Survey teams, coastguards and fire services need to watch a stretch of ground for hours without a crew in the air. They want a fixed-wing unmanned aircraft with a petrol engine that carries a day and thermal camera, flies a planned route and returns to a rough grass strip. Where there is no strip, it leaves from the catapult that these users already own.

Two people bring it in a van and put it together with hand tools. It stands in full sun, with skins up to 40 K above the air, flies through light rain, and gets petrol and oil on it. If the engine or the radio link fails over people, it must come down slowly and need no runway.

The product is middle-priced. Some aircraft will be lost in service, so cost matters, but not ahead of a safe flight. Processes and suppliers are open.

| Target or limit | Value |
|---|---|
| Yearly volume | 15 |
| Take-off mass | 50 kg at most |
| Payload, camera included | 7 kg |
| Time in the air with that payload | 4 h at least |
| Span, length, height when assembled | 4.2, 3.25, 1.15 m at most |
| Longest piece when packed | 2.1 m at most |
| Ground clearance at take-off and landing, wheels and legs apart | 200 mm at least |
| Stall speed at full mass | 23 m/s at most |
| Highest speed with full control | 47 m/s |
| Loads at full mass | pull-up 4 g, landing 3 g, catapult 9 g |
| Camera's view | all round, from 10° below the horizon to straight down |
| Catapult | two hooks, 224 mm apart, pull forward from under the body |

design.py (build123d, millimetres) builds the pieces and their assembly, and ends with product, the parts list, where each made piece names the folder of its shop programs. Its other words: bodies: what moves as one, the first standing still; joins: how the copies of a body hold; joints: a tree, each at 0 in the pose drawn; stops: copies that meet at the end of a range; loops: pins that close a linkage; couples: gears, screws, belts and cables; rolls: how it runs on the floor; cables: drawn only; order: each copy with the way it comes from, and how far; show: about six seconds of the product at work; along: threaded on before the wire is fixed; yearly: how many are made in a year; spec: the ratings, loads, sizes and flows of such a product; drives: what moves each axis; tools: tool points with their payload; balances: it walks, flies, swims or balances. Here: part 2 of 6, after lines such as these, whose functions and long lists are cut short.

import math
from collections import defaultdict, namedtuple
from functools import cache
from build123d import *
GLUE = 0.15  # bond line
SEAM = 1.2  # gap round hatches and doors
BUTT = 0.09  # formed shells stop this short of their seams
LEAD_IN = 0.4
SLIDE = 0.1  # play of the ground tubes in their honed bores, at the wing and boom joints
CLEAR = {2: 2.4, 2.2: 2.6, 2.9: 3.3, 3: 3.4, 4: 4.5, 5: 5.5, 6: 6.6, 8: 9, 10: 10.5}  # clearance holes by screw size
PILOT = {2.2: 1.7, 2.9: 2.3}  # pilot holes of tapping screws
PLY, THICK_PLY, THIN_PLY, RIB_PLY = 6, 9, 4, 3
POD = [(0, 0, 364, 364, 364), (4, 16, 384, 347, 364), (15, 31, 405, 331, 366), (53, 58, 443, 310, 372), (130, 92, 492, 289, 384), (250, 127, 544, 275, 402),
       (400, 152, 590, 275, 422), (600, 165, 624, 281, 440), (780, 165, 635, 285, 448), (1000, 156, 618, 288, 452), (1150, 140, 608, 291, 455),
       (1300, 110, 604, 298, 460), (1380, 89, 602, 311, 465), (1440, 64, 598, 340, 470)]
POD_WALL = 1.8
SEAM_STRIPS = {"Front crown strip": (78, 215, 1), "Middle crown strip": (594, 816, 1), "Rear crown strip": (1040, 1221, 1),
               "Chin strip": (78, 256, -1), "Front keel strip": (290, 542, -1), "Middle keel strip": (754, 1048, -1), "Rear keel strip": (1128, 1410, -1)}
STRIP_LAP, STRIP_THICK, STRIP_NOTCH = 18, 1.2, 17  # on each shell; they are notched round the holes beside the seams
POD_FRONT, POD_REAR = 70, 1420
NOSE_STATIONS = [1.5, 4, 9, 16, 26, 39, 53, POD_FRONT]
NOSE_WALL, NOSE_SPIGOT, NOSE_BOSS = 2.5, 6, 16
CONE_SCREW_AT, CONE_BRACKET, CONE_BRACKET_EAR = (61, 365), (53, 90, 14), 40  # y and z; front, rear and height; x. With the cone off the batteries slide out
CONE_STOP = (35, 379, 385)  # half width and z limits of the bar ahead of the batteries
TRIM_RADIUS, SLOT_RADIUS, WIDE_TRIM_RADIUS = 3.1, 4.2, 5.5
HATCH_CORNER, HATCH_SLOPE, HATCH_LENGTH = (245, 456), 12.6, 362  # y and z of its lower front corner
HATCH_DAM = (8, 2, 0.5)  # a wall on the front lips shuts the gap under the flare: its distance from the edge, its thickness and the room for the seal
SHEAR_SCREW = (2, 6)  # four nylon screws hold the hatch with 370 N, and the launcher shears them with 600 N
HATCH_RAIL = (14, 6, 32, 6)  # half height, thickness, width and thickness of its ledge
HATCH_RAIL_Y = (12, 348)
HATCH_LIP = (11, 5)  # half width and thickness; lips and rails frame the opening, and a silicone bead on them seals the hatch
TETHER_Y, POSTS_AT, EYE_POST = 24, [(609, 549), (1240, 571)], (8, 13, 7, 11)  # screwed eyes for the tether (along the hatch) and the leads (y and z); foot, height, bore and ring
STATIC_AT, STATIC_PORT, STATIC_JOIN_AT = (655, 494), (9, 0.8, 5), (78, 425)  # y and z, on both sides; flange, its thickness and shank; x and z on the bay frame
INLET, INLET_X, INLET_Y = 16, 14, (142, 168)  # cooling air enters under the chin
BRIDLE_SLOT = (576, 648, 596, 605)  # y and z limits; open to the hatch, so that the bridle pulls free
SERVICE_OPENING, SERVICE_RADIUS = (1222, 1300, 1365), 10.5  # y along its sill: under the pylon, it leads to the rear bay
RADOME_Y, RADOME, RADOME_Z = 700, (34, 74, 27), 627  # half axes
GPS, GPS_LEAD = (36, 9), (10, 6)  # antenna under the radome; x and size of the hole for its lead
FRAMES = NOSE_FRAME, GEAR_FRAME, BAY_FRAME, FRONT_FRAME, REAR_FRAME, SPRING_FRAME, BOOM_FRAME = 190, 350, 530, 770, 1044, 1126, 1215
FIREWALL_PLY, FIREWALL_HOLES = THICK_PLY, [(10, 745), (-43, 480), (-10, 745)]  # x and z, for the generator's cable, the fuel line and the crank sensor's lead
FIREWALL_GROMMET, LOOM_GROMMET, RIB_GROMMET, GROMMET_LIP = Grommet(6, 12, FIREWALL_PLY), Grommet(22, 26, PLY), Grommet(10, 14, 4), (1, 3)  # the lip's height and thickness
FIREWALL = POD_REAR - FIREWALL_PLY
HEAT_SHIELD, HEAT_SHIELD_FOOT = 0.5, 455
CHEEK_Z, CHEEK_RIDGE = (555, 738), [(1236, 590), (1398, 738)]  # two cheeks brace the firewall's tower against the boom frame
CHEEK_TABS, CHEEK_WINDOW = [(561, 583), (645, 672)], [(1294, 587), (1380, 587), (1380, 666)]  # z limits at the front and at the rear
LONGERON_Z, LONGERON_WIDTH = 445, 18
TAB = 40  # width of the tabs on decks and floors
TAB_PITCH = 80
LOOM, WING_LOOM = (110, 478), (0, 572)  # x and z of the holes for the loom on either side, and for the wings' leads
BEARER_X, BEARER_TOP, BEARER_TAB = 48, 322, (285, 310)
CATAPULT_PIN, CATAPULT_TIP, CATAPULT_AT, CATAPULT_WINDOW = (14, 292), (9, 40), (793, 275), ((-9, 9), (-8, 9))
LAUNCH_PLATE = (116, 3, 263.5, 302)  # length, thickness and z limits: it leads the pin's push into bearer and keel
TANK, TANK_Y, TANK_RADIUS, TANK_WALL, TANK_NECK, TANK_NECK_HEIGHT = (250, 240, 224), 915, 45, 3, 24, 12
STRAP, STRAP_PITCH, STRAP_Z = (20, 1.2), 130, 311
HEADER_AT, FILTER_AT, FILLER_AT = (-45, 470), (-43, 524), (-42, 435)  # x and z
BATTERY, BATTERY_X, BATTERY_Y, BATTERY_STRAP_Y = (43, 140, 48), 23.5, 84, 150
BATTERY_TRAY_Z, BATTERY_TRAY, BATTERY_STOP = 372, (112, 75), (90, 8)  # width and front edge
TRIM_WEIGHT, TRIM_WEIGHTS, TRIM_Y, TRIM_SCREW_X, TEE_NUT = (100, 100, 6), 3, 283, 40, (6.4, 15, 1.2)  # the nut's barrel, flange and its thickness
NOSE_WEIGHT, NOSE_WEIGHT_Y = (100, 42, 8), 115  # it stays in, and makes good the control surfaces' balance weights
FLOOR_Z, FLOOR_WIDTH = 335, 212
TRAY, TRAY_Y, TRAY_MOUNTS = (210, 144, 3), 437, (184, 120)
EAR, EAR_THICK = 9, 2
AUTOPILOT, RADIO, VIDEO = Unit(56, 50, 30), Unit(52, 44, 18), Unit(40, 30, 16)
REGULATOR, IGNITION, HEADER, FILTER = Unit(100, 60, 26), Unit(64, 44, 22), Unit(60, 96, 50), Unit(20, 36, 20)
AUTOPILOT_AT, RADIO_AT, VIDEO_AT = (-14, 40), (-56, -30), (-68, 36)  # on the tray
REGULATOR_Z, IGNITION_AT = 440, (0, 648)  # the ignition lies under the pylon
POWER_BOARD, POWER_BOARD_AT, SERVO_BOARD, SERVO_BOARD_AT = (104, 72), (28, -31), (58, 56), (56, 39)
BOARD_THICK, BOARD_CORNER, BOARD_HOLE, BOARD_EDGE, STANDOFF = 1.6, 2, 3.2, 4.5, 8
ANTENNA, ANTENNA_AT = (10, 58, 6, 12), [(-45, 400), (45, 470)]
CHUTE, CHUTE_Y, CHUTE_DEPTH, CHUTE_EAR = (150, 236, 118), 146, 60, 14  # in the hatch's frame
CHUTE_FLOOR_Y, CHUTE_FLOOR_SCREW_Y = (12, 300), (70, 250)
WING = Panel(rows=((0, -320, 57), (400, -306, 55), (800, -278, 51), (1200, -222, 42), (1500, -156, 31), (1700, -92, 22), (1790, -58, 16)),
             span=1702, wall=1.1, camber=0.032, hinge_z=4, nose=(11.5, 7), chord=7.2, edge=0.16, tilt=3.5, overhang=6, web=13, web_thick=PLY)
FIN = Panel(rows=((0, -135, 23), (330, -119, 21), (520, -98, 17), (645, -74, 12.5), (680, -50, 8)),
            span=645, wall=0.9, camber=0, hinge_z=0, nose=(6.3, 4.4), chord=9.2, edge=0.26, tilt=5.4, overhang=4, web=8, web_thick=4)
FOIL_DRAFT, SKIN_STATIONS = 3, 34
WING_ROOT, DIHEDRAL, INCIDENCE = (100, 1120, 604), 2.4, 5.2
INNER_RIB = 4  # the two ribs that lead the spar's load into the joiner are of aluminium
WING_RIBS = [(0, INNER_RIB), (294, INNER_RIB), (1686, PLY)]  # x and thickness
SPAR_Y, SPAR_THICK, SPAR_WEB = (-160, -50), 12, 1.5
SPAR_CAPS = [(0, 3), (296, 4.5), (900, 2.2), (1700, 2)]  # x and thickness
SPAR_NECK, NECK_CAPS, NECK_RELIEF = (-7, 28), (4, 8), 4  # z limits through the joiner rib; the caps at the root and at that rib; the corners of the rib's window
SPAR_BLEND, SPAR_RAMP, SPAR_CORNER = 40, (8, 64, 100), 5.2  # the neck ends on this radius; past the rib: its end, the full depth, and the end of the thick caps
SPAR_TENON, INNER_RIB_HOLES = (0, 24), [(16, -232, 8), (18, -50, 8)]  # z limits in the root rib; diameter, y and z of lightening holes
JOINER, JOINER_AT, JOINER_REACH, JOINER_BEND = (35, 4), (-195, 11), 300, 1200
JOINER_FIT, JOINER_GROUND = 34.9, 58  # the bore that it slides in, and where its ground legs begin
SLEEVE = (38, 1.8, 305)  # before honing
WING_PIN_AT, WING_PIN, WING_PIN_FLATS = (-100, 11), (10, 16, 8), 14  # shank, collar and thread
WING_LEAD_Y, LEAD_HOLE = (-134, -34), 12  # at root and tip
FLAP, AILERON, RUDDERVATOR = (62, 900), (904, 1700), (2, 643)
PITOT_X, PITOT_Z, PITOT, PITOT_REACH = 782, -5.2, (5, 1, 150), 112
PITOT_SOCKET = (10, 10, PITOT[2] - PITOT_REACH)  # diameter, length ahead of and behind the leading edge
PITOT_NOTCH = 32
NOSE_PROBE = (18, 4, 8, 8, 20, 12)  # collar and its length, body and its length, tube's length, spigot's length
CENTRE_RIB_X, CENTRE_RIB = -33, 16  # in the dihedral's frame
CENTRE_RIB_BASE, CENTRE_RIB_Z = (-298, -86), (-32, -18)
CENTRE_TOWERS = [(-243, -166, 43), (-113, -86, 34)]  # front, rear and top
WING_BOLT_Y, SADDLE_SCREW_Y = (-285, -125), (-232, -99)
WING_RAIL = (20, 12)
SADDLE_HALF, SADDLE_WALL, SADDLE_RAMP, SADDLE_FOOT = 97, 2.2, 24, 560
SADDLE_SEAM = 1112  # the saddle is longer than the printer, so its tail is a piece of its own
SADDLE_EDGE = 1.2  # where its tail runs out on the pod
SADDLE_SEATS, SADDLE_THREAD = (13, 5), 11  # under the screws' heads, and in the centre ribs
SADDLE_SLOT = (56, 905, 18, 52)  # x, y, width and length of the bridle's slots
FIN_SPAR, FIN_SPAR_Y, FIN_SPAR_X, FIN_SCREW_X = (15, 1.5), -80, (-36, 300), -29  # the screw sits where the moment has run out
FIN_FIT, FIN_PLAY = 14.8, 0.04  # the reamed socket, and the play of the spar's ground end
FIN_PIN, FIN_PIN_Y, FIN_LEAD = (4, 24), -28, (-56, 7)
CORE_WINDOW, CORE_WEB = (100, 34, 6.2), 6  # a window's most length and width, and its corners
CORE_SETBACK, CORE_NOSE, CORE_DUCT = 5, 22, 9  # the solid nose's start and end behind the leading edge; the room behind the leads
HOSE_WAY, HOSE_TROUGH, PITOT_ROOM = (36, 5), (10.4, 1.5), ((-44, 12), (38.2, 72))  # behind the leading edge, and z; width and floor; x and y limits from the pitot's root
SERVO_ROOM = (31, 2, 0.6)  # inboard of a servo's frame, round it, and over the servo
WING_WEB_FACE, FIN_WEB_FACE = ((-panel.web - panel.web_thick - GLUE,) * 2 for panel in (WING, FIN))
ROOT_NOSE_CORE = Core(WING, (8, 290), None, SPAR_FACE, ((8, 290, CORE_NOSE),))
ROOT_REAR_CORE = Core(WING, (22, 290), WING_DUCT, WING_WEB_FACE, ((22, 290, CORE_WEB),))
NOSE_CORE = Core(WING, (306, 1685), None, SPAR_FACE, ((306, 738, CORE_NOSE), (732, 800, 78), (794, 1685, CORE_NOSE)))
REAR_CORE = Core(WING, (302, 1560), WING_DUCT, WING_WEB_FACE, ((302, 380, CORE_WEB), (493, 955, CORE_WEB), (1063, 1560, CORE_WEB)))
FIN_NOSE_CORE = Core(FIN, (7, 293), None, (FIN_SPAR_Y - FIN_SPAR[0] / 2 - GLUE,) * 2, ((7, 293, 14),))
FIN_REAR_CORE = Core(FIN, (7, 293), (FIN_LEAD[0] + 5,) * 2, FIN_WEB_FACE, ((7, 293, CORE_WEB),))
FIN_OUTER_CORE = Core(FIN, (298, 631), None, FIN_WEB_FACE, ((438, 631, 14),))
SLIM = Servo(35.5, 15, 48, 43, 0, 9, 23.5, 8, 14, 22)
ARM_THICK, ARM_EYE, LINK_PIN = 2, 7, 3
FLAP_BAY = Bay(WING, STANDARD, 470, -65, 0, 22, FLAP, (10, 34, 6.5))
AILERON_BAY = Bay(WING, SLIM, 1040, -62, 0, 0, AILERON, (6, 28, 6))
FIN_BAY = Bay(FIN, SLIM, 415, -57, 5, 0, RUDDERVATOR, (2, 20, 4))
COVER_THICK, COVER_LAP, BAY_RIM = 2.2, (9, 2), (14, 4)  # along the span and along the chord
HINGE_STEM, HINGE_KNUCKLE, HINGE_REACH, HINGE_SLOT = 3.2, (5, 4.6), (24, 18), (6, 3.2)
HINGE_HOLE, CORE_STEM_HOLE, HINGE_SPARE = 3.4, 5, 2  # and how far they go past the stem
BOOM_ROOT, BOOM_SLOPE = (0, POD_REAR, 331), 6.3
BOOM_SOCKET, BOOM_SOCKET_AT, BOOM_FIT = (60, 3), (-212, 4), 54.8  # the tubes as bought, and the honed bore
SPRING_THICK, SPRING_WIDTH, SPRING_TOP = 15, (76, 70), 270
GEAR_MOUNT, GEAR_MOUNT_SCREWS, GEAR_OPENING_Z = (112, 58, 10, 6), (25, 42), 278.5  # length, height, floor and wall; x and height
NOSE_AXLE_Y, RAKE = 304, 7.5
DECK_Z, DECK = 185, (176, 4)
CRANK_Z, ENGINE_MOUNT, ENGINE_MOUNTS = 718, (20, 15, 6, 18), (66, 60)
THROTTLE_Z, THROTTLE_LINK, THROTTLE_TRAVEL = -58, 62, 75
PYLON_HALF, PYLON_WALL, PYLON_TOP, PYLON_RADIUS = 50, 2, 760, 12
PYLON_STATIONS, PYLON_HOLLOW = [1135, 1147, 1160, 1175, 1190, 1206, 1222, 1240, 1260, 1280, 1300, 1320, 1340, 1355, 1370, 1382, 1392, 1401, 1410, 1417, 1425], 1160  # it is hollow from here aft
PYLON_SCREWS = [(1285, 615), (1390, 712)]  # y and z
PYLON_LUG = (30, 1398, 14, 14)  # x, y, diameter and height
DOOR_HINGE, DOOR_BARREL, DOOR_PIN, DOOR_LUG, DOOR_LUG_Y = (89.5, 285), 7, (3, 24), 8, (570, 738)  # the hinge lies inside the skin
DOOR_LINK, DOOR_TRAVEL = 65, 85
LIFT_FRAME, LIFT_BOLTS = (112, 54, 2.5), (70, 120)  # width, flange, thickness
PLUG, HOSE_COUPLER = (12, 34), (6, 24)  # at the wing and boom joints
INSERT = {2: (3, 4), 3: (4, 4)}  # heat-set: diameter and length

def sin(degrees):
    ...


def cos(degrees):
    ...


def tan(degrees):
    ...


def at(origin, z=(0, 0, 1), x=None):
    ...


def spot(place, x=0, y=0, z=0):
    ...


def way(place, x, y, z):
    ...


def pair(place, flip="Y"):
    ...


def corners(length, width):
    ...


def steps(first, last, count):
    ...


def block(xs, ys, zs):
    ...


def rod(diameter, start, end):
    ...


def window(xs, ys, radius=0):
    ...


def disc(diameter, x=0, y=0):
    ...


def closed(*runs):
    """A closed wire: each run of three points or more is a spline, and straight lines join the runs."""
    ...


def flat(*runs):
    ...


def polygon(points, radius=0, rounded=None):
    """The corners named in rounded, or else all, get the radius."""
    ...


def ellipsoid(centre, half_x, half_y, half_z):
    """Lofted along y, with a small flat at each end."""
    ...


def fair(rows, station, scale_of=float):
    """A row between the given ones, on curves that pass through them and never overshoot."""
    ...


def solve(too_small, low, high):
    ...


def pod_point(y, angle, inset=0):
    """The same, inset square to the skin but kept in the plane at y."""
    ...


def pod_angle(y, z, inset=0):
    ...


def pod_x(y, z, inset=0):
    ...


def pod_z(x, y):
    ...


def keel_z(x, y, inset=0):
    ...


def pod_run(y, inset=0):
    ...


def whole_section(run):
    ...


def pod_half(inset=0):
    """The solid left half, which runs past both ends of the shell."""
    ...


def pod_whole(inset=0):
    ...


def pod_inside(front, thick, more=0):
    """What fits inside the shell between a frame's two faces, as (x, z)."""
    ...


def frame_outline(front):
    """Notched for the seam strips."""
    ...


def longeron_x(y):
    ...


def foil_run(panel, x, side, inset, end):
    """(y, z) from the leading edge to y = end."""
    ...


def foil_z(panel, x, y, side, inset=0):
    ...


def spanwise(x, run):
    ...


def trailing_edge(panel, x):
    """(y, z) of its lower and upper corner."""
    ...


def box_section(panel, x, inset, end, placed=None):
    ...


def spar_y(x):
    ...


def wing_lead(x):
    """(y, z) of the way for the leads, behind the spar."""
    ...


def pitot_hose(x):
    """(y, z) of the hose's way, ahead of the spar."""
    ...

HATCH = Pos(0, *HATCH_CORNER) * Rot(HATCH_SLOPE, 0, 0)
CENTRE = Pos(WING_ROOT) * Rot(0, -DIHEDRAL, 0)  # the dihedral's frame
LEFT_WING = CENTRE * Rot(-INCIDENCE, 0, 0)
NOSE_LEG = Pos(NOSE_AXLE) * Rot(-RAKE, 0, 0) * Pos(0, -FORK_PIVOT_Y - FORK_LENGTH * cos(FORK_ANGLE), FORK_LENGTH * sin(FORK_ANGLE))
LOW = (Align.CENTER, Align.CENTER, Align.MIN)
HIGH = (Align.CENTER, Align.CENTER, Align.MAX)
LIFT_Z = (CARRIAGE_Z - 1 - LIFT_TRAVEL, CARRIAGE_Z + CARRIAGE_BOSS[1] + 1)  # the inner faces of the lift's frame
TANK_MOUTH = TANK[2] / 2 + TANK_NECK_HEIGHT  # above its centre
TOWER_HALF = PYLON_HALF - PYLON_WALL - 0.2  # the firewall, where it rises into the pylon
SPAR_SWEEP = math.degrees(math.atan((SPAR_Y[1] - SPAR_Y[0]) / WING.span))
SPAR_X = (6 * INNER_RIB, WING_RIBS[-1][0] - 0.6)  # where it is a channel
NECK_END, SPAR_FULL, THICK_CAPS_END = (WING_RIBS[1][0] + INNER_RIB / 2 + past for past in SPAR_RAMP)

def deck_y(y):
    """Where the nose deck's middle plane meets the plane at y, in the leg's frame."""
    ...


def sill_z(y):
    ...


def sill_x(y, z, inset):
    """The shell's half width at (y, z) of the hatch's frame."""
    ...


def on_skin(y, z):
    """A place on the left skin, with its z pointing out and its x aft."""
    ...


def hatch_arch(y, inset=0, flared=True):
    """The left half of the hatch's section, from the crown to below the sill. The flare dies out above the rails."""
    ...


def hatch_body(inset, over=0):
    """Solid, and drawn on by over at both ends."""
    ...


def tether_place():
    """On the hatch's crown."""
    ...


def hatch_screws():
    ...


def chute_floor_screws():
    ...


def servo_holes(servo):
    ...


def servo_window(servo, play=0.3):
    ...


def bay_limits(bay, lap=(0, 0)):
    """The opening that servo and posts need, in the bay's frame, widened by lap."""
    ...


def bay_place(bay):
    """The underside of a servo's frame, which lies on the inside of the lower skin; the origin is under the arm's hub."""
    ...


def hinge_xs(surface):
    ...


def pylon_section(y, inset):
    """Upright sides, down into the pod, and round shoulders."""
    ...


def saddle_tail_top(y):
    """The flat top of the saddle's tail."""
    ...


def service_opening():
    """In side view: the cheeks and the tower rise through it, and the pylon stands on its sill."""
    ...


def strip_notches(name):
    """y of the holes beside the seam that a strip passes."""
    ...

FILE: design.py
def seam_strip(name):
    front, rear, side = SEAM_STRIPS[name]
    middle = POD[0][2]
    with BuildPart() as strip:
        add(block((0, STRIP_LAP), (front, rear), sorted((middle, middle + side * middle))))
        add(pod_half(POD_WALL + GLUE), mode=Mode.INTERSECT)
        add(pod_half(POD_WALL + GLUE + STRIP_THICK), mode=Mode.SUBTRACT)
        for y in strip_notches(name):
            add(rod(STRIP_NOTCH, (INLET_X, y, 0), (INLET_X, y, 700)), mode=Mode.SUBTRACT)
        mirror(about=Plane.YZ)
    return strip.part


def make_front_crown_strip():
    return seam_strip("Front crown strip")


def make_middle_crown_strip():
    return seam_strip("Middle crown strip")


def make_rear_crown_strip():
    return seam_strip("Rear crown strip")


def make_chin_strip():
    return seam_strip("Chin strip")


def make_front_keel_strip():
    return seam_strip("Front keel strip")


def make_middle_keel_strip():
    return seam_strip("Middle keel strip")


def make_rear_keel_strip():
    return seam_strip("Rear keel strip")


def cone_wall(y):
    return POD_WALL + 0.3 + NOSE_WALL * (y / POD_FRONT) ** 2


def cone_room(y, play=0):
    return whole_section(pod_run(y, cone_wall(y) + play))


def make_nose_cone():
    rim = pod_run(POD_FRONT, POD_WALL + 0.3)
    stop, *stop_z = CONE_STOP
    bar = pod_x(POD_FRONT, stop_z[1], POD_WALL + NOSE_WALL / 2)
    with BuildPart() as cone:
        add(Solid.make_loft([whole_section(pod_run(y)) for y in NOSE_STATIONS]))
        extrude(Face(whole_section(rim)), NOSE_SPIGOT, dir=(0, 1, 0))
        add(Solid.make_loft([cone_room(y) for y in NOSE_STATIONS if y >= NOSE_BOSS]), mode=Mode.SUBTRACT)
        extrude(Face(cone_room(POD_FRONT)), NOSE_SPIGOT, dir=(0, 1, 0), mode=Mode.SUBTRACT)
        add([block((-bar, bar), (POD_FRONT + 1, POD_FRONT + NOSE_SPIGOT - 1), stop_z), block((-stop, stop), (POD_FRONT + 1, BATTERY_Y - 0.5), stop_z)])
        add(rod(NOSE_PROBE[2] + 0.2, (0, 0, POD[0][2]), (0, NOSE_BOSS + 1, POD[0][2])), mode=Mode.SUBTRACT)
        add([rod(CLEAR[3], spot(place, z=2), spot(place, z=-7)) for place in pair(on_skin(*CONE_SCREW_AT))], mode=Mode.SUBTRACT)
    return cone.part


def cone_inserts():
    return pair(on_skin(*CONE_SCREW_AT) * Pos(0, 0, -cone_wall(CONE_SCREW_AT[0]) - 0.35))


def make_cone_bracket():
    """Bonded under the battery tray; its two ears reach into the nose cone."""
    front, rear, height = CONE_BRACKET
    with BuildPart() as bracket:
        add(Solid.make_loft([cone_room(y, GLUE) for y in steps(front, POD_FRONT, 2)]))
        extrude(Face(cone_room(POD_FRONT, GLUE)), rear - POD_FRONT, dir=(0, 1, 0))
        add(block((-100, 100), (0, NOSE_FRAME), (BATTERY_TRAY_Z - height, BATTERY_TRAY_Z)), mode=Mode.INTERSECT)
        extrude(window((-CONE_BRACKET_EAR, CONE_BRACKET_EAR), (0, rear - 8), 8), BATTERY_TRAY_Z + 1, mode=Mode.SUBTRACT)
        add([rod(INSERT[3][0], spot(place, z=2), spot(place, z=-7)) for place in cone_inserts()], mode=Mode.SUBTRACT)
    return bracket.part


def make_nose_probe():
    collar, collar_length, body, body_length, tube_length, spigot = NOSE_PROBE
    with BuildPart() as probe:
        Cylinder(body / 2, spigot, align=HIGH)
        Cylinder(collar / 2, collar_length, align=LOW)
        Cylinder(body / 2, collar_length + body_length, align=LOW)
        Cylinder(PITOT[0] / 2, collar_length + body_length + tube_length, align=LOW)
        ends = probe.faces().sort_by(Axis.Z)
        chamfer([ends[0].edge(), ends[-1].edge()], LEAD_IN)
        Hole(PITOT[0] / 2 - PITOT[1])
    return probe.part


def make_hatch():
    """In its own frame, with the lower edge on z = SEAM."""
    holes = [*((SHEAR_SCREW[0], place) for screw in hatch_screws() for place in pair(screw)), (4, tether_place())]
    with BuildPart() as hatch:
        add(hatch_body(0))
        add(block((-200, 200), (SEAM, HATCH_LENGTH - SEAM), (SEAM, 200)), mode=Mode.INTERSECT)
        add(hatch_body(POD_WALL), mode=Mode.SUBTRACT)
        add([HATCH.inverse() * place * upright(CLEAR[size], -5, 5) for size, place in holes], mode=Mode.SUBTRACT)
    return hatch.part


def hatch_lip(middle, lowest):
    """A strip under the hatch's seam, bonded to the left shell, from the crown down to that angle."""
    half, thick = HATCH_LIP
    aft = way(HATCH, 0, 1, 0)

    def arch(y, inset):
        behind = lambda point: (point - spot(HATCH)).dot(aft) - y
        run = [pod_point(solve(lambda v: behind(pod_point(v, a, inset)) < 0, NOSE_FRAME, FRONT_FRAME), a, inset) for a in steps(89.9, lowest, 10)]
        return [p - aft * behind(p) for p in run]

    with BuildPart() as lip:
        add(Solid.make_loft([closed(arch(y, POD_WALL + GLUE), arch(y, POD_WALL + GLUE + thick)[::-1]) for y in steps(middle - half, middle + half, 2)]))
    return lip.part


@cache
def make_left_front_hatch_lip():
    """Its dam keeps the weather out of the gap under the hatch's flare."""
    start, wall, seal = HATCH_DAM
    section = lambda y: closed(hatch_arch(y, POD_WALL + seal)[:-2], hatch_arch(y, POD_WALL + HATCH_LIP[1] / 2, False)[-3::-1])
    with BuildPart() as lip:
        add(HATCH * Solid.make_loft([section(y) for y in (start, start + wall)]))
        add(block((0.2, 200), (0, POD_REAR), (0, 700)), mode=Mode.INTERSECT)
        add(hatch_lip(0, pod_angle(HATCH_CORNER[0], HATCH_CORNER[1] - HATCH_RAIL[0])))
    return lip.part


def make_right_front_hatch_lip():
    return mirror(make_left_front_hatch_lip(), Plane.YZ)


def make_left_rear_hatch_lip():
    """It ends above the bridle's slots."""
    return hatch_lip(HATCH_LENGTH, pod_angle(BRIDLE_SLOT[0], BRIDLE_SLOT[3] + 5))


def make_right_rear_hatch_lip():
    return mirror(make_left_rear_hatch_lip(), Plane.YZ)


@cache
def make_left_hatch_rail():
    """Bonded behind the hatch's seam: it takes the shear screws, and its ledge carries the parachute's floor. In the hatch's frame."""
    half, thick, ledge, ledge_thick = HATCH_RAIL
    inset = POD_WALL + GLUE + 0.05

    def section(y):
        skin = [(sill_x(y, z, inset), y, z) for z in (-half, 0, half)]
        inner = [(sill_x(y, z, inset + thick), y, z) for z in (half, 0, ledge_thick - half)]
        return closed(skin, inner, [(skin[0][0] - ledge, y, ledge_thick - half), (skin[0][0] - ledge, y, -half)])

    with BuildPart() as rail:
        add(Solid.make_loft([section(y) for y in steps(*HATCH_RAIL_Y, 10)]))
        for screw in hatch_screws():
            place = HATCH.inverse() * screw
            add(rod(INSERT[SHEAR_SCREW[0]][0], spot(place), spot(place, z=-15)), mode=Mode.SUBTRACT)
        for x, y in chute_floor_screws():
            add(rod(PILOT[2.9], (x, y, -half), (x, y, ledge_thick - half)), mode=Mode.SUBTRACT)
    return rail.part


def make_right_hatch_rail():
    return mirror(make_left_hatch_rail(), Plane.YZ)


def gps_z():
    return pod_z(0, RADOME_Y) + 3


def make_radome():
    with BuildPart() as radome:
        add(ellipsoid((0, RADOME_Y, RADOME_Z), *RADOME))
        add(pod_whole(-GLUE), mode=Mode.SUBTRACT)
        with BuildSketch(Plane((0, RADOME_Y, gps_z() + GPS[1]))):
            SlotOverall(GPS[0] + 24, GPS[0] + 1, rotation=90)
        extrude(amount=-30, mode=Mode.SUBTRACT)
    return radome.part


def saddle_profile(x, inset):
    """The wing's root section, drawn out forward into a ramp toward the middle."""
    ramp = SADDLE_RAMP * (1 - (x / SADDLE_HALF) ** 2)
    run = [spot(LEFT_WING, 0, p.X, p.Y) for p in foil_run(WING, 0, 1, inset, -WING.web if inset else 0)]
    run = [Vector(x, p.Y - ramp * (1 - u) ** 2, p.Z) for p, u in zip(run, steps(0, 1, len(run) - 1))]
    tail = [] if inset else [[(x, *tuple(spot(LEFT_WING, 0, *tuple(trailing_edge(WING, 0)[1])[:2]))[1:])]]
    end = Vector(tail[0][0]) if tail else run[-1]
    return closed(run, *tail, [(x, end.Y, SADDLE_FOOT - inset), (x, run[0].Y, SADDLE_FOOT - inset)])


def saddle_screws():
    """On the left centre rib's towers, with the height of each screw's seat."""
    return [(CENTRE * Pos(CENTRE_RIB_X + CENTRE_RIB / 2, y, tower[2]), height) for y, tower, height in zip(SADDLE_SCREW_Y, CENTRE_TOWERS, SADDLE_SEATS)]


@cache
def whole_saddle():
    inner_half = SADDLE_HALF - SADDLE_WALL
    with BuildPart() as saddle:
        add(Solid.make_loft([saddle_profile(x, 0) for x in steps(-SADDLE_HALF, SADDLE_HALF, 4)]))
        add(Solid.make_loft([saddle_profile(x, SADDLE_WALL) for x in steps(-inner_half, inner_half, 4)]), mode=Mode.SUBTRACT)
        for screw, height in saddle_screws():
            for place in pair(screw):
                add(rod(14, spot(place), spot(place, z=height + 3.5)))
                add([rod(CLEAR[4], spot(place), spot(place, z=30)), rod(8.5, spot(place, z=height), spot(place, z=30))], mode=Mode.SUBTRACT)
        add(pod_whole(-GLUE), mode=Mode.SUBTRACT)
        for (y, z), width in ((JOINER_AT, JOINER[0]), (WING_PIN_AT, WING_PIN[1]), (wing_lead(0), PLUG[0]), (pitot_hose(0), HOSE_COUPLER[0])):
            centre = spot(LEFT_WING, 0, y, z)
            with BuildSketch(Plane.YZ):
                with Locations((centre.Y, centre.Z - 40)):
                    SlotCenterToCenter(80, width + 2, rotation=90)
            slot = extrude(amount=SADDLE_HALF + 1, both=True, mode=Mode.PRIVATE)
            add(slot - block((-inner_half + 1, inner_half - 1), (0, POD_REAR), (0, 800)), mode=Mode.SUBTRACT)
        with BuildSketch(Plane.XY.offset(WING_ROOT[2] + 40)):
            with Locations((SADDLE_SLOT[0], SADDLE_SLOT[1]), (-SADDLE_SLOT[0], SADDLE_SLOT[1])):
                SlotOverall(SADDLE_SLOT[3], SADDLE_SLOT[2], rotation=90)
        extrude(amount=40, mode=Mode.SUBTRACT)
    return saddle.part


def saddle_between(front, rear):
    with BuildPart() as piece:
        add(whole_saddle())
        add(block((-200, 200), (front, rear), (0, 800)), mode=Mode.INTERSECT)
    return piece.part


def make_saddle():
    return saddle_between(0, SADDLE_SEAM - 0.3)


def make_saddle_tail():
    half = SADDLE_HALF - SADDLE_WALL
    room = Solid.extrude(Face(saddle_profile(SADDLE_HALF, 0)).moved(Pos(-SADDLE_WALL, 0, -SADDLE_WALL)), (-2 * half, 0, 0))
    run_out = [(x, solve(lambda y: saddle_tail_top(y) - pod_z(x, y) > SADDLE_EDGE, SADDLE_SEAM, POD_REAR)) for x in steps(-70, 70, 10)]
    with BuildPart() as tail:
        add(saddle_between(SADDLE_SEAM + 0.3, POD_REAR))
        extrude(flat(run_out), 800, mode=Mode.SUBTRACT)
        add(room & block((-half, half), (SADDLE_SEAM + 12, SADDLE_SEAM + 80), (0, 800)), mode=Mode.SUBTRACT)
    return tail.part


def make_pylon():
    lug_x, lug_y, lug, lug_height = PYLON_LUG
    ends = (SADDLE_SEAM, SERVICE_OPENING[0])
    under_saddle = polygon([*((y, saddle_tail_top(y) + 0.4) for y in ends), *((y, SADDLE_FOOT - 10) for y in ends[::-1])])
    with BuildPart() as pylon:
        add(Solid.make_loft([pylon_section(y, 0) for y in PYLON_STATIONS]))
        split(bisect_by=Plane.XZ.offset(-POD_REAR))
        for x in (lug_x, -lug_x):  # guides for the plug leads
            add(Solid.make_cone(lug / 2, lug / 2 - 2, lug_height + 3, Plane((x, lug_y, PYLON_TOP - 3))))
        add(Solid.make_loft([pylon_section(y, PYLON_WALL) for y in PYLON_STATIONS if y >= PYLON_HOLLOW]), mode=Mode.SUBTRACT)
        extrude(Plane.YZ * under_saddle, SADDLE_HALF, both=True, mode=Mode.SUBTRACT)
        opening = extrude(Plane.YZ * Pos(0.3, 0.3) * service_opening(), 200, dir=(1, 0, 0), both=True, mode=Mode.PRIVATE)
        add(pod_whole(-GLUE) - opening, mode=Mode.SUBTRACT)
        with BuildSketch(Plane.XY.offset(PYLON_TOP - 5)):  # open to the rear, so that the leads stay on when the pylon comes off
            with Locations(*[(x, (lug_y + POD_REAR) / 2) for x in (lug_x, -lug_x)]):
                SlotCenterToCenter(POD_REAR - lug_y, 6.5, rotation=90)
        extrude(amount=lug_height + 6, mode=Mode.SUBTRACT)
        add([rod(CLEAR[2.9], (-60, y, z), (60, y, z)) for y, z in PYLON_SCREWS], mode=Mode.SUBTRACT)
    return pylon.part


# ---------------------------------------------------------------- Frames, drawn as (x, z)


def both_sides(*faces):
    return [*faces, *(-face.mirror(Plane.YZ) for face in faces)]


def slot(xs, zs, play=0.1):
    return window((xs[0] - play, xs[1] + play), (zs[0] - play, zs[1] + play))


def tab_slots(zs, play=0.15):
    return both_sides(slot(((TAB_PITCH - TAB) / 2, (TAB_PITCH + TAB) / 2), zs, play))


def deck_slots(front):
    z = spot(NOSE_LEG, 0, deck_y(front + PLY / 2), DECK_Z + DECK[1] / 2).Z
    half = (DECK[1] / cos(RAKE) + PLY * tan(RAKE)) / 2
    return tab_slots((z - half, z + half))


def longeron_notches(front):
    return both_sides(slot((min(longeron_x(front), longeron_x(front + PLY)) - LONGERON_WIDTH, 200), (LONGERON_Z, LONGERON_Z + PLY)))


def loom_holes():
    return both_sides(disc(LOOM_GROMMET.hole, *LOOM))


def rail_centre():
    return spot(CENTRE, CENTRE_RIB_X + CENTRE_RIB / 2, 0, CENTRE_RIB_Z[0] - WING_RAIL[1] / 2)


def wing_frame_slots():
    """For the wing rails and the tank's bearers."""
    rail = Pos(rail_centre().X, rail_centre().Z) * Rot(0, 0, DIHEDRAL) * slot((-WING_RAIL[0] / 2, WING_RAIL[0] / 2), (-WING_RAIL[1] / 2, WING_RAIL[1] / 2))
    return both_sides(rail, slot((BEARER_X - PLY / 2, BEARER_X + PLY / 2), BEARER_TAB))


def gear_mount_holes():
    return both_sides(disc(CLEAR[5], GEAR_MOUNT_SCREWS[0], SPRING_TOP + GEAR_MOUNT_SCREWS[1]))


def socket_hole(front, thick):
    """The boom's socket passes at a slope, so its hole is a slot."""
    z = BOOM_ROOT[2] + (front + thick / 2 - BOOM_ROOT[1]) * tan(BOOM_SLOPE)
    with BuildSketch() as hole:
        with Locations((0, z)):
            SlotOverall(BOOM_SOCKET[0] / cos(BOOM_SLOPE) + thick * tan(BOOM_SLOPE) + 0.3, BOOM_SOCKET[0] + 0.2, rotation=90)
    return hole.face()


def ear_places(unit):
    return [(side * (unit.length + EAR) / 2, 0) for side in (1, -1)]


def ear_pilots(unit, x, z):
    return [disc(PILOT[2.9], x + dx, z) for dx, _ in ear_places(unit)]


def door_servo():
    """The left door's servo on the bay frame's rear face."""
    return at((DOOR_HINGE[0], BAY_FRAME + PLY, DOOR_HINGE[1] + DOOR_LINK), (0, 1, 0), (0, 0, -1))


def plate(outline, thick, cuts=(), both=False):
    with BuildPart() as piece:
        with BuildSketch():
            add(outline)
            for cut in cuts:
                add(cut, mode=Mode.SUBTRACT)
        extrude(amount=thick / 2 if both else thick, both=both)
    return piece.part


def above_sill(front):
    return window((-200, 200), (sill_z(front) - HATCH_RAIL[0] - 2, 700))


def make_nose_frame():
    half = BATTERY_TRAY[0] / 2 + 3
    return plate(frame_outline(NOSE_FRAME), PLY, [window((-half, half), (BATTERY_TRAY_Z, 470), 3), *deck_slots(NOSE_FRAME), window((-40, 40), (300, 322), 10)])


def make_gear_frame():
    half = CHUTE[0] / 2 + 25
    return plate(frame_outline(GEAR_FRAME), PLY, [above_sill(GEAR_FRAME), window((-half, half), (BATTERY_TRAY_Z, 600), 15), *deck_slots(GEAR_FRAME),
                                                   *tab_slots((FLOOR_Z, FLOOR_Z + THIN_PLY)), *longeron_notches(GEAR_FRAME), window((-50, 50), (280, 302), 10)])


def make_bay_frame():
    servo = Pos(DOOR_HINGE[0], DOOR_HINGE[1] + DOOR_LINK) * Rot(0, 0, -90)
    door = [servo * servo_window(SLIM), *(servo * disc(PILOT[2.9], *hole) for hole in servo_holes(SLIM))]
    return plate(frame_outline(BAY_FRAME), PLY, [above_sill(BAY_FRAME), *both_sides(*door), *tab_slots((FLOOR_Z, FLOOR_Z + THIN_PLY)), *longeron_notches(BAY_FRAME), *loom_holes(),
                                                  *ear_pilots(REGULATOR, 0, REGULATOR_Z), disc(7, *STATIC_JOIN_AT), window((-74, 74), (352, 402), 15), window((-60, 60), (280, 320), 15)])


def make_front_frame():
    """It shuts the fuel bay off from the electrics; sealant closes its grommets round the leads."""
    bolts = [disc(CLEAR[4], x, sum(LIFT_Z) / 2 + z) for x, z in corners(*LIFT_BOLTS)]
    return plate(frame_outline(FRONT_FRAME), PLY, [*wing_frame_slots(), *longeron_notches(FRONT_FRAME), *loom_holes(), *bolts, disc(LOOM_GROMMET.hole, *WING_LOOM)])


def make_rear_frame():
    return plate(frame_outline(REAR_FRAME), PLY, [*wing_frame_slots(), *longeron_notches(REAR_FRAME), *loom_holes(), *gear_mount_holes(),
                                                   window((-85, 85), (335, 535), 40), window((-35, 35), (555, 590), 15)])


def make_spring_frame():
    return plate(frame_outline(SPRING_FRAME), PLY, [*longeron_notches(SPRING_FRAME), *gear_mount_holes(), window((-100, 100), (335, 570), 70)])


def post_eye(number, x=0):
    """On the axis of a left eye post's ring."""
    return spot(on_skin(*POSTS_AT[number]), x, 0, -POD_WALL - 0.1 - EYE_POST[1])


def make_boom_frame():
    eye = post_eye(1)
    return plate(frame_outline(BOOM_FRAME), PLY, [*longeron_notches(BOOM_FRAME), socket_hole(BOOM_FRAME, PLY), *ear_pilots(HEADER, *HEADER_AT),
                                                   *both_sides(slot((TOWER_HALF - PLY, TOWER_HALF), CHEEK_TABS[0]), disc(14, eye.X, eye.Z)),
                                                   window((15, 88), (375, 520), 25), window((-30, 30), (535, 572), 15), disc(24, HEADER_AT[0], HEADER_AT[1] - HEADER.width / 2 - 30)])


def make_tower_cheek():
    """Drawn as (y, z)."""
    front, (bottom, top) = BOOM_FRAME + PLY, CHEEK_Z
    with BuildSketch() as outline:
        add(polygon([(front, bottom), (FIREWALL, bottom), (FIREWALL, top), *CHEEK_RIDGE[::-1], (front, CHEEK_RIDGE[0][1])], 8, CHEEK_RIDGE))
        add([window((BOOM_FRAME, front), CHEEK_TABS[0]), window((FIREWALL, POD_REAR), CHEEK_TABS[1])])
    return plate(outline.sketch, PLY, [polygon(CHEEK_WINDOW, 10), *(disc(PILOT[2.9], *p) for p in PYLON_SCREWS)], both=True)


def firewall_outline():
    tower = window((-TOWER_HALF, TOWER_HALF), (CHEEK_Z[0], PYLON_TOP - PYLON_WALL - 0.2))
    with BuildSketch() as outline:
        add(pod_inside(FIREWALL, FIREWALL_PLY))
        add(tower.fillet_2d(PYLON_RADIUS - PYLON_WALL, tower.vertices().group_by(Axis.Y)[-1]))
    return outline.sketch


def throttle_window():
    servo_z = CRANK_Z + THROTTLE_Z - THROTTLE_LINK
    return window((-16, 16), (servo_z - 48, servo_z + 16), 6)


def make_heat_shield():
    """On the firewall's rear face, down past the exhausts' ends, and notched round the engine's mounts."""
    x, radius = ENGINE_MOUNTS[0] / 2, ENGINE_MOUNT[0] / 2 + 1
    notches = [window((x - radius, 2 * x), (CRANK_Z + z - radius, CRANK_Z + z + radius), 5) for z in (ENGINE_MOUNTS[1] / 2, -ENGINE_MOUNTS[1] / 2)]
    holes = [*(disc(FIREWALL_GROMMET.hole + 3, *p) for p in FIREWALL_HOLES), *(disc(CLEAR[2.9], FILTER_AT[0] + dx, FILTER_AT[1]) for dx, _ in ear_places(FILTER))]
    return plate(firewall_outline(), HEAT_SHIELD, [*both_sides(*notches), *holes, throttle_window(), window((-200, 200), (0, HEAT_SHIELD_FOOT))])

def make_firewall():
    low, high = CHEEK_TABS[1]
    tabs = both_sides(slot((TOWER_HALF - PLY, TOWER_HALF + 1), (low - FIREWALL_PLY * tan(BOOM_SLOPE), high)))
    cuts = [socket_hole(FIREWALL, FIREWALL_PLY), *(disc(CLEAR[6], x, CRANK_Z + z) for x, z in corners(*ENGINE_MOUNTS)), disc(CLEAR[10], *FILLER_AT), *ear_pilots(IGNITION, *IGNITION_AT),
            throttle_window(), *(disc(FIREWALL_GROMMET.hole, *p) for p in FIREWALL_HOLES), *ear_pilots(FILTER, *FILTER_AT), *tabs]
    return plate(firewall_outline(), FIREWALL_PLY, cuts)


def make_longeron():
    ys = steps(GEAR_FRAME, FIREWALL - GLUE, 28)
    edge = [(longeron_x(y), y) for y in ys]
    return plate(flat(edge, [(x - LONGERON_WIDTH, y) for x, y in edge[::-1]]), PLY, both=True)


def make_tank_bearer():
    """Drawn as (y, z). Its lower edge is bonded to the keel."""
    front = FRONT_FRAME + PLY
    keel = [(y, keel_z(BEARER_X + PLY / 2, y, POD_WALL + GLUE)) for y in steps(front, REAR_FRAME, 6)]
    with BuildSketch() as outline:
        add(flat(keel, [(REAR_FRAME, BEARER_TOP), (front, BEARER_TOP)]))
        add(window((FRONT_FRAME, REAR_FRAME + PLY), BEARER_TAB))
    straps = [window((y - STRAP[0] / 2 - 1, y + STRAP[0] / 2 + 1), (STRAP_Z - 5, STRAP_Z)) for y in (TANK_Y - STRAP_PITCH / 2, TANK_Y + STRAP_PITCH / 2)]
    return plate(outline.sketch, PLY, [*straps, disc(CATAPULT_PIN[0] + 0.2, *CATAPULT_AT)], both=True)


def make_launch_plate():
    """Drawn as (y, z)."""
    length, thick, bottom, top = LAUNCH_PLATE
    front = FRONT_FRAME + PLY + GLUE
    outline = polygon([(front, bottom), (front + length, bottom), (front + length, (bottom + top) / 2), (front + length / 2, top), (front, top)], 3)
    return plate(outline, thick, [disc(CATAPULT_PIN[0] + 0.2, *CATAPULT_AT)], both=True)


def tabbed(width, ys, reach=PLY):
    """A deck between two frames, with two tabs into each."""
    with BuildSketch() as outline:
        add(window((-width / 2, width / 2), ys))
        add(both_sides(window(((TAB_PITCH - TAB) / 2, (TAB_PITCH + TAB) / 2), (ys[0] - reach, ys[1] + reach))))
    return outline.sketch


def make_equipment_floor():
    cuts = [*(disc(CLEAR[4], x, TRAY_Y + y) for x, y in corners(*TRAY_MOUNTS)), *(disc(CLEAR[6], *p) for p in ANTENNA_AT), window((-25, 25), (380, 500), 20),
            *both_sides(window((DOOR_HINGE[0] - 6, 200), (BAY_FRAME - 4, BAY_FRAME + 4), 2))]  # the corners clear the door servos' screws
    return plate(tabbed(FLOOR_WIDTH, (GEAR_FRAME + PLY, BAY_FRAME)), THIN_PLY, cuts)


def make_battery_tray():
    half = BATTERY_TRAY[0] / 2
    straps = [Pos(x, BATTERY_STRAP_Y) * window((-2, 2), (-STRAP[0] / 2 - 1, STRAP[0] / 2 + 1)) for x in (-2 * BATTERY_X, 0, 2 * BATTERY_X)]
    return plate(window((-half, half), (BATTERY_TRAY[1], GEAR_FRAME + PLY), 8), THIN_PLY, [*straps, *both_sides(disc(TEE_NUT[0], TRIM_SCREW_X, TRIM_Y))])


def make_battery_stop():
    return plate(window((-BATTERY_STOP[0] / 2, BATTERY_STOP[0] / 2), (-BATTERY_STOP[1], 0), 2), THIN_PLY)


def make_trim_weight():
    width, length, thick = TRIM_WEIGHT
    return plate(window((-width / 2, width / 2), (-length / 2, length / 2), 6), thick, both_sides(disc(CLEAR[5], TRIM_SCREW_X)))


def make_nose_weight():
    width, length, thick = NOSE_WEIGHT
    return plate(window((-width / 2, width / 2), (-length / 2, length / 2), 6), thick)


def chute_screws():
    return [(x, CHUTE_Y + y) for x, y in corners(CHUTE[0] + CHUTE_EAR, CHUTE[1] - 70)]


def make_parachute_floor():
    """In the hatch's frame."""
    edge = [(sill_x(y, HATCH_RAIL[0], POD_WALL + HATCH_RAIL[1] + 1), y) for y in steps(*CHUTE_FLOOR_Y, 6)]
    well = window((-CHUTE[0] / 2 - 1, CHUTE[0] / 2 + 1), (CHUTE_Y - CHUTE[1] / 2 - 1, CHUTE_Y + CHUTE[1] / 2 + 1))
    return plate(flat(edge, [(-x, y) for x, y in edge[::-1]]), THICK_PLY,
                 [well, *both_sides(*(disc(CLEAR[2.9], *p) for p in chute_floor_screws())), *(disc(CLEAR[4], *p) for p in chute_screws())])


def tray_units():
    return [Pos(AUTOPILOT_AT) * Rot(0, 0, 0), Pos(RADIO_AT) * Rot(0, 0, 90), Pos(VIDEO_AT) * Rot(0, 0, 90)]


def board_holes(size, centre=(0, 0)):
    return [(centre[0] + x, centre[1] + y) for x, y in corners(size[0] - 2 * BOARD_EDGE, size[1] - 2 * BOARD_EDGE)]


def tray_threads():
    ears = [tuple(spot(place, *ear))[:2] for place, unit in zip(tray_units(), (AUTOPILOT, RADIO, VIDEO)) for ear in ear_places(unit)]
    return [*ears, *board_holes(POWER_BOARD, POWER_BOARD_AT), *board_holes(SERVO_BOARD, SERVO_BOARD_AT)]


def make_avionics_tray():
    outline = window((-TRAY[0] / 2, TRAY[0] / 2), (-TRAY[1] / 2, TRAY[1] / 2), 8)
    return plate(outline, TRAY[2], [*(disc(CLEAR[4], *p) for p in corners(*TRAY_MOUNTS)), *(disc(3, *p) for p in tray_threads())])


def board(size):
    return plate(window((-size[0] / 2, size[0] / 2), (-size[1] / 2, size[1] / 2), BOARD_CORNER), BOARD_THICK, [disc(BOARD_HOLE, *p) for p in board_holes(size)])


def make_power_board():
    return board(POWER_BOARD)


def make_servo_board():
    return board(SERVO_BOARD)


def make_wing_rail():
    """Along y, with its top on z = 0; y as in the dihedral's frame."""
    with BuildPart() as rail:
        add(block((-WING_RAIL[0] / 2, WING_RAIL[0] / 2), (FRONT_FRAME - 4 - WING_ROOT[1], REAR_FRAME + PLY + 4 - WING_ROOT[1]), (-WING_RAIL[1], 0)))
        with Locations(*[(0, y) for y in WING_BOLT_Y]):
            Hole(8 / 2)
    return rail.part


def catapult_pin_profile():
    radius, end, (tip, taper) = CATAPULT_PIN[0] / 2, CATAPULT_PIN[1] / 2, CATAPULT_TIP
    half = [(0, end), (tip / 2, end), (radius, end - taper)]
    return [*half, *((r, -z) for r, z in half[::-1])]


def make_catapult_pin():
    return turned(catapult_pin_profile())


def tank_body(inset=0, spare=0):
    with BuildPart() as body:
        Box(*(size - 2 * inset for size in TANK))
        fillet(body.edges(), TANK_RADIUS - inset)
        Cylinder(TANK_NECK / 2 + TANK_WALL - inset, TANK_MOUTH + spare, align=LOW)
        fillet(body.edges().filter_by(GeomType.CIRCLE).sort_by_distance((0, 0, TANK[2] / 2 - inset))[0], TANK_WALL + inset)
    return body.part


def make_fuel_tank():
    with BuildPart() as tank:
        add(tank_body())
        add(tank_body(TANK_WALL), mode=Mode.SUBTRACT)
    return tank.part


# ---------------------------------------------------------------- Wings and fins


def skin_openings(panel):
    """In plan: the servo covers, and the notch for the pitot's socket."""
    openings = []
    for bay in (FLAP_BAY, AILERON_BAY, FIN_BAY):
        if bay.panel is panel:
            openings.append(Pos(bay.x, bay.y) * window(*bay_limits(bay, (COVER_LAP[0] + 0.5, COVER_LAP[1] + 0.5)), TRIM_RADIUS + 0.5))
    if panel is WING:
        lead, half = fair(WING.rows, PITOT_X)[0], PITOT_SOCKET[0] / 2 + 0.3
        openings.append(window((PITOT_X - half, PITOT_X + half), (lead - 15, lead + PITOT_NOTCH), TRIM_RADIUS + 0.5))
    return openings


@cache
def panel_skin(panel, side):
    section = lambda x: closed(*(spanwise(x, foil_run(panel, x, side, inset, -panel.overhang)[::turn]) for inset, turn in ((0, 1), (panel.wall, -1))))
    with BuildPart() as skin:
        add(Solid.make_loft([section(x) for x in steps(0, panel.span, SKIN_STATIONS)]))
        add(block((-1, panel.span + 1), (-400, 0), sorted((-side * 5, side * BUTT))), mode=Mode.SUBTRACT)
        if side < 0:
            extrude(skin_openings(panel), 40, dir=(0, 0, 1), both=True, mode=Mode.SUBTRACT)
    return skin.part


def make_left_upper_wing_skin():
    return panel_skin(WING, 1)


def make_left_lower_wing_skin():
    return panel_skin(WING, -1)


def make_right_upper_wing_skin():
    return mirror(make_left_upper_wing_skin(), Plane.YZ)


def make_right_lower_wing_skin():
    return mirror(make_left_lower_wing_skin(), Plane.YZ)


def make_plain_fin_skin():
    return mirror(panel_skin(FIN, 1), Plane.YZ)


def make_servo_fin_skin():
    return mirror(panel_skin(FIN, -1), Plane.YZ)


def rib_outline(panel, x):
    upper, lower = (foil_run(panel, x, side, panel.wall + GLUE, -panel.web - panel.web_thick - 0.1) for side in (1, -1))
    return flat(upper[::-1], lower)


def web_edge(x, y, thick, side):
    """z of the edge of a spar that stands between the skins."""
    return side * min(side * foil_z(WING, x, y + face, side, WING.wall + GLUE) for face in (-thick / 2, thick / 2))


def wing_rib(number):
    """Drawn as (y, z). The spar is tenoned into the root rib and passes through a window of the joiner rib, which holds it up and down."""
    x, thick = WING_RIBS[number]
    middle = x + thick / 2
    spar = (spar_y(middle) - SPAR_THICK / 2 - 0.3, spar_y(middle) + SPAR_THICK / 2 + 0.3)
    cuts = [disc((LEAD_HOLE + 0.1, RIB_GROMMET.hole, 7)[number], *wing_lead(x))]
    if number < 2:
        cuts += [disc(SLEEVE[0] + 0.2, *JOINER_AT), disc(RIB_GROMMET.hole if number else HOSE_COUPLER[0] + 0.1, *pitot_hose(x)), *(disc(*hole) for hole in INNER_RIB_HOLES)]
    if number == 0:
        cuts += [disc(WING_PIN[2] + 0.2, *WING_PIN_AT), window(spar, (SPAR_TENON[0] - 0.1, SPAR_TENON[1] + 0.1))]
    if number == 1:
        low, high = SPAR_NECK[0] - 0.1, SPAR_NECK[1] + 0.1
        cuts += [window(spar, (low, high)), *(disc(NECK_RELIEF, y, z) for y in spar for z in (low + NECK_RELIEF / 2, high - NECK_RELIEF / 2))]
    return plate(rib_outline(WING, x + thick + 0.5), thick, cuts, both=True)


def make_root_rib():
    return wing_rib(0)


def make_joiner_rib():
    return wing_rib(1)


def make_tip_rib():
    return wing_rib(2)


@cache
def panel_inside(panel):
    """The room between the skins, less their bond lines."""
    return Solid.make_loft([box_section(panel, x, panel.wall + GLUE, -panel.overhang) for x in steps(0, panel.span, SKIN_STATIONS)])


def core_edge(core, line, x):
    return line[0] + (line[1] - line[0]) * x / core.panel.span if line else fair(core.panel.rows, x)[0]


def core_front(core):
    """In plan. A nose core stops short of the leading edge, where the skins' bead of glue lies."""
    if core.front:
        return [(x, core_edge(core, core.front, x)) for x in core.xs]
    return [(x, core_edge(core, None, x) + CORE_SETBACK) for x in steps(*core.xs, math.ceil((core.xs[1] - core.xs[0]) / CORE_WINDOW[0]))]


def core_outline(core):
    return polygon([*core_front(core), *((x, core_edge(core, core.rear, x)) for x in core.xs[::-1])])


def core_windows(core):
    """In plan: rows of even width, as many as each stretch of the span needs."""
    longest, widest, corner = CORE_WINDOW
    sleeve = JOINER_AT[0] - SLEEVE[0] / 2 - GLUE
    rear = lambda x: sleeve if core is ROOT_NOSE_CORE else core_edge(core, core.rear, x)
    windows = []
    for first, last, start in core.runs:
        webs = steps(first + CORE_WEB / 2, last - CORE_WEB / 2, math.ceil((last - first) / (longest + CORE_WEB)))
        for inboard, outboard in zip(webs, webs[1:]):
            xs = (inboard + CORE_WEB / 2, outboard - CORE_WEB / 2)
            room = [(core_edge(core, core.front, x) + start, rear(x)) for x in xs]
            widths = [end - begin for begin, end in room]
            rows = min(math.ceil(max(widths) / (widest + CORE_WEB)), math.floor(min(widths) / (2 * corner + 1 + CORE_WEB)))
            for row in range(rows):
                sides = [[(x, begin + (end - begin) * (row + k) / rows - k * CORE_WEB) for k in (0, 1)] for x, (begin, end) in zip(xs, room)]
                windows.append(polygon([*sides[0], *sides[1][::-1]], corner))
    return windows


def pitot_openings():
    """In the nose core's plan: the slot that holds the pitot's socket, and the room where its hose turns."""
    half, root = PITOT_SOCKET[0] / 2 + GLUE, Pos(PITOT_X, fair(WING.rows, PITOT_X)[0])
    return [root * window((-half, half), (-20, PITOT_ROOM[1][0] + 20), half - 0.1), root * window(*PITOT_ROOM, CORE_WINDOW[2])]


def hose_line(core):
    """In plan. The outer trough swings aft into the pitot's room."""
    if core is ROOT_NOSE_CORE:
        return [(x, pitot_hose(x)[0]) for x in (0, WING_RIBS[1][0] + INNER_RIB)]
    turn = PITOT_X + PITOT_ROOM[0][0]
    return [*((x, pitot_hose(x)[0]) for x in (WING_RIBS[1][0], turn - 60)), (turn + 14, pitot_hose(turn)[0] + 22)]


def core_troughs(core):
    """Open above, for the pitot's hose and the joiner's sleeve: plan and floor."""
    if core not in (ROOT_NOSE_CORE, NOSE_CORE):
        return []
    line, (width, floor), radius = [Vector(p) for p in hose_line(core)], HOSE_TROUGH, SLEEVE[0] / 2 + GLUE
    with BuildSketch(mode=Mode.PRIVATE) as hose:
        for start, end in zip(line, line[1:]):
            SlotCenterPoint((start + end) / 2, end, width)
    sleeve = window((-10, WING_RIBS[1][0] + 16), (JOINER_AT[0] - radius, JOINER_AT[0] + radius), CORE_WINDOW[2]), JOINER_AT[1] - radius
    return [*((face, floor) for face in hose.faces()), *[sleeve] * (core is ROOT_NOSE_CORE)]


def core_pockets(core):
    """Open below, for the servos and their leads: plan and roof."""
    (lead_in, play, headroom), pockets = SERVO_ROOM, []
    for bay in {REAR_CORE: (FLAP_BAY, AILERON_BAY), FIN_OUTER_CORE: (FIN_BAY,)}.get(core, ()):
        (inboard, outboard), (front, _) = bay_limits(bay, BAY_RIM)
        roof = round(spot(bay_place(bay), 0, bay_limits(bay)[1][1], bay.servo.width - bay.rise).Z + headroom, 1)
        if core is REAR_CORE:
            pockets.append((window((bay.x + inboard - lead_in, bay.x + outboard + play), (spar_y(bay.x) - 6, 0), CORE_WINDOW[2]), roof))
        else:
            pockets += [(window((bay.x + inboard - play, bay.x + outboard + play), (bay.y + front - play, 0), HOSE_TROUGH[0] / 2), roof),
                        (window((core.xs[0] - 10, bay.x + inboard + 10), (FIN_LEAD[0] - 6, FIN_LEAD[0] + 6), HOSE_TROUGH[0] / 2), roof)]
    return pockets


def core_stems(core):
    """Where the hinges' stems come through the rear web into a core."""
    xs = [x for surface in ((FLAP, AILERON) if core.panel is WING else (RUDDERVATOR,)) for x in hinge_xs(surface)]
    in_foam = lambda x: core.xs[0] < x < core.xs[1] and not any(face.is_inside((x, core.rear[0])) for face, _ in core_pockets(core))
    return [Vector(x, core.rear[0], core.panel.hinge_z) for x in xs if core.rear in (WING_WEB_FACE, FIN_WEB_FACE) and in_foam(x)]


@cache
def foam_core(core):
    depth = core.panel.rows[0][2]
    with BuildPart() as piece:
        extrude(core_outline(core), depth, both=True)
        add(panel_inside(core.panel), mode=Mode.INTERSECT)
        extrude(core_windows(core), depth, both=True, mode=Mode.SUBTRACT)
        for face in pitot_openings() * (core is NOSE_CORE):
            extrude(face, depth, both=True, mode=Mode.SUBTRACT)
        for cuts, toward in ((core_troughs(core), ABOVE), (core_pockets(core), BELOW)):
            for face, z in cuts:
                extrude(Pos(0, 0, z) * face, depth, dir=toward, mode=Mode.SUBTRACT)
        for stem in core_stems(core):
            add(rod(CORE_STEM_HOLE, stem, (stem.X, -HINGE_REACH[0] - HINGE_SPARE, stem.Z)), mode=Mode.SUBTRACT)
    return piece.part


def make_left_root_nose_core():
    return foam_core(ROOT_NOSE_CORE)


def make_right_root_nose_core():
    return mirror(foam_core(ROOT_NOSE_CORE), Plane.YZ)


def make_left_root_rear_core():
    return foam_core(ROOT_REAR_CORE)


def make_right_root_rear_core():
    return mirror(foam_core(ROOT_REAR_CORE), Plane.YZ)


def make_left_nose_core():
    return foam_core(NOSE_CORE)


def make_right_nose_core():
    return mirror(foam_core(NOSE_CORE), Plane.YZ)


def make_left_rear_core():
    return foam_core(REAR_CORE)


def make_right_rear_core():
    return mirror(foam_core(REAR_CORE), Plane.YZ)


def make_fin_nose_core():
    return mirror(foam_core(FIN_NOSE_CORE), Plane.YZ)


def make_fin_rear_core():
    return mirror(foam_core(FIN_REAR_CORE), Plane.YZ)


def make_fin_outer_core():
    return mirror(foam_core(FIN_OUTER_CORE), Plane.YZ)


def spar_point(x, side, inset=0):
    return x / cos(SPAR_SWEEP), web_edge(x, spar_y(x), SPAR_THICK, side) - side * inset


def neck_point(x, side, inset=0):
    return x / cos(SPAR_SWEEP), SPAR_NECK[side > 0] - side * inset


def spar_outline():
    """As (length, z): a tenon at the root, a neck through the joiner rib, and ramps out to the skins."""
    upper, lower = ([spar_point(x, side) for x in steps(SPAR_FULL, SPAR_X[1], 16)] for side in (1, -1))
    starts, ends = ([neck_point(x, side) for side in (-1, 1)] for x in (SPAR_X[0], NECK_END))
    tenon, shoulders = ([(x, z) for z in SPAR_TENON] for x in (0.5, 2 * INNER_RIB))
    below, above = zip(ends, starts, shoulders, tenon)
    face = flat(upper, lower[::-1], *([p] for p in (*below, *above[::-1])))
    for radius, points in ((SPAR_CORNER, shoulders), (SPAR_BLEND, ends)):
        face = face.fillet_2d(radius, [face.vertices().sort_by_distance(p)[0] for p in points])
    return face


def spar_pocket():
    """The room between the two caps."""
    edges, bends = [], []
    for side in (1, -1):
        neck = [neck_point(x, side, cap) for x, cap in zip((SPAR_X[0], NECK_END), NECK_CAPS)]
        outer = [spar_point(x, side, fair(SPAR_CAPS, x)[0]) for x in steps(THICK_CAPS_END, SPAR_X[1] - 3, 10)]
        edges += [*neck, *outer][::side]
        bends += [*neck, outer[0], outer[-1]]
    return polygon(edges, SPAR_CORNER, bends)


def make_main_spar():
    outline, pocket = spar_outline(), spar_pocket()
    with BuildPart() as spar:
        extrude(outline, SPAR_THICK / 2, both=True)
        extrude(Pos(0, 0, SPAR_WEB - SPAR_THICK / 2) * pocket, SPAR_THICK, dir=(0, 0, 1), mode=Mode.SUBTRACT)
    return spar.part


def rear_web(panel, surfaces):
    """Drawn as (x, z)."""
    xs = steps(0, panel.span, 8)
    upper, lower = ([(x, foil_z(panel, x, -panel.web, side, panel.wall + GLUE)) for x in xs] for side in (1, -1))
    return plate(flat(upper, lower[::-1]), panel.web_thick, [disc(HINGE_HOLE, x, panel.hinge_z) for s in surfaces for x in hinge_xs(s)], both=True)


def make_wing_rear_web():
    return rear_web(WING, (FLAP, AILERON))


def make_fin_rear_web():
    return rear_web(FIN, (RUDDERVATOR,))


def radial_ways(droop):
    return [Vector(side * cos(droop), 0, -sin(droop)) for side in (1, -1)]


def tube(section, ends, hole=0, y=0, droop=0):
    """Along y, with a hole in the wall on each side."""
    with BuildPart() as piece:
        add(rod(section[0], (0, ends[0], 0), (0, ends[1], 0)))
        add(rod(section[0] - 2 * section[1], (0, ends[0], 0), (0, ends[1], 0)), mode=Mode.SUBTRACT)
        if hole:
            add([rod(hole, (0, y, 0), out * section[0] + (0, y, 0)) for out in radial_ways(droop)], mode=Mode.SUBTRACT)
    return piece.part


def honed(section, bore):
    return section[0], (section[0] - bore) / 2


def ground(section, diameter):
    return diameter, section[1] - (section[0] - diameter) / 2


def skim(diameter, start, end):
    """What the wheel takes off a tube."""
    return rod(diameter + 2, start, end) - rod(diameter, start, end)


def make_joiner_sleeve():
    return tube(honed(SLEEVE, JOINER_FIT), (0, SLEEVE[2]))


def make_pitot_tube():
    return tube(PITOT, (0, PITOT[2]))


def make_fin_spar():
    with BuildPart() as spar:
        add(tube(FIN_SPAR, FIN_SPAR_X, LINK_PIN + 0.1, FIN_SCREW_X))
        add(skim(FIN_FIT - FIN_PLAY, (0, FIN_SPAR_X[0], 0), (0, 0, 0)), mode=Mode.SUBTRACT)
    return spar.part


def joiner_ends():
    """The joiner's left end and the point where its legs meet."""
    end = spot(LEFT_WING, JOINER_REACH, *JOINER_AT)
    return end, Vector(0, end.Y, end.Z - end.X * tan(DIHEDRAL))


def make_wing_joiner():
    half = joiner_ends()[0].X
    with BuildPart() as joiner:
        with BuildLine(Plane.XZ) as path:
            FilletPolyline((-half, half * tan(DIHEDRAL)), (0, 0), (half, half * tan(DIHEDRAL)), radius=JOINER_BEND)
        with BuildSketch(Plane(path.line @ 0, z_dir=path.line % 0)):
            Circle(JOINER[0] / 2)
            Circle(JOINER[0] / 2 - JOINER[1], mode=Mode.SUBTRACT)
        sweep()
        for leg in radial_ways(-DIHEDRAL):
            add(skim(JOINER_FIT - SLIDE, leg * JOINER_GROUND, leg * (half + 2)), mode=Mode.SUBTRACT)
    return joiner.part
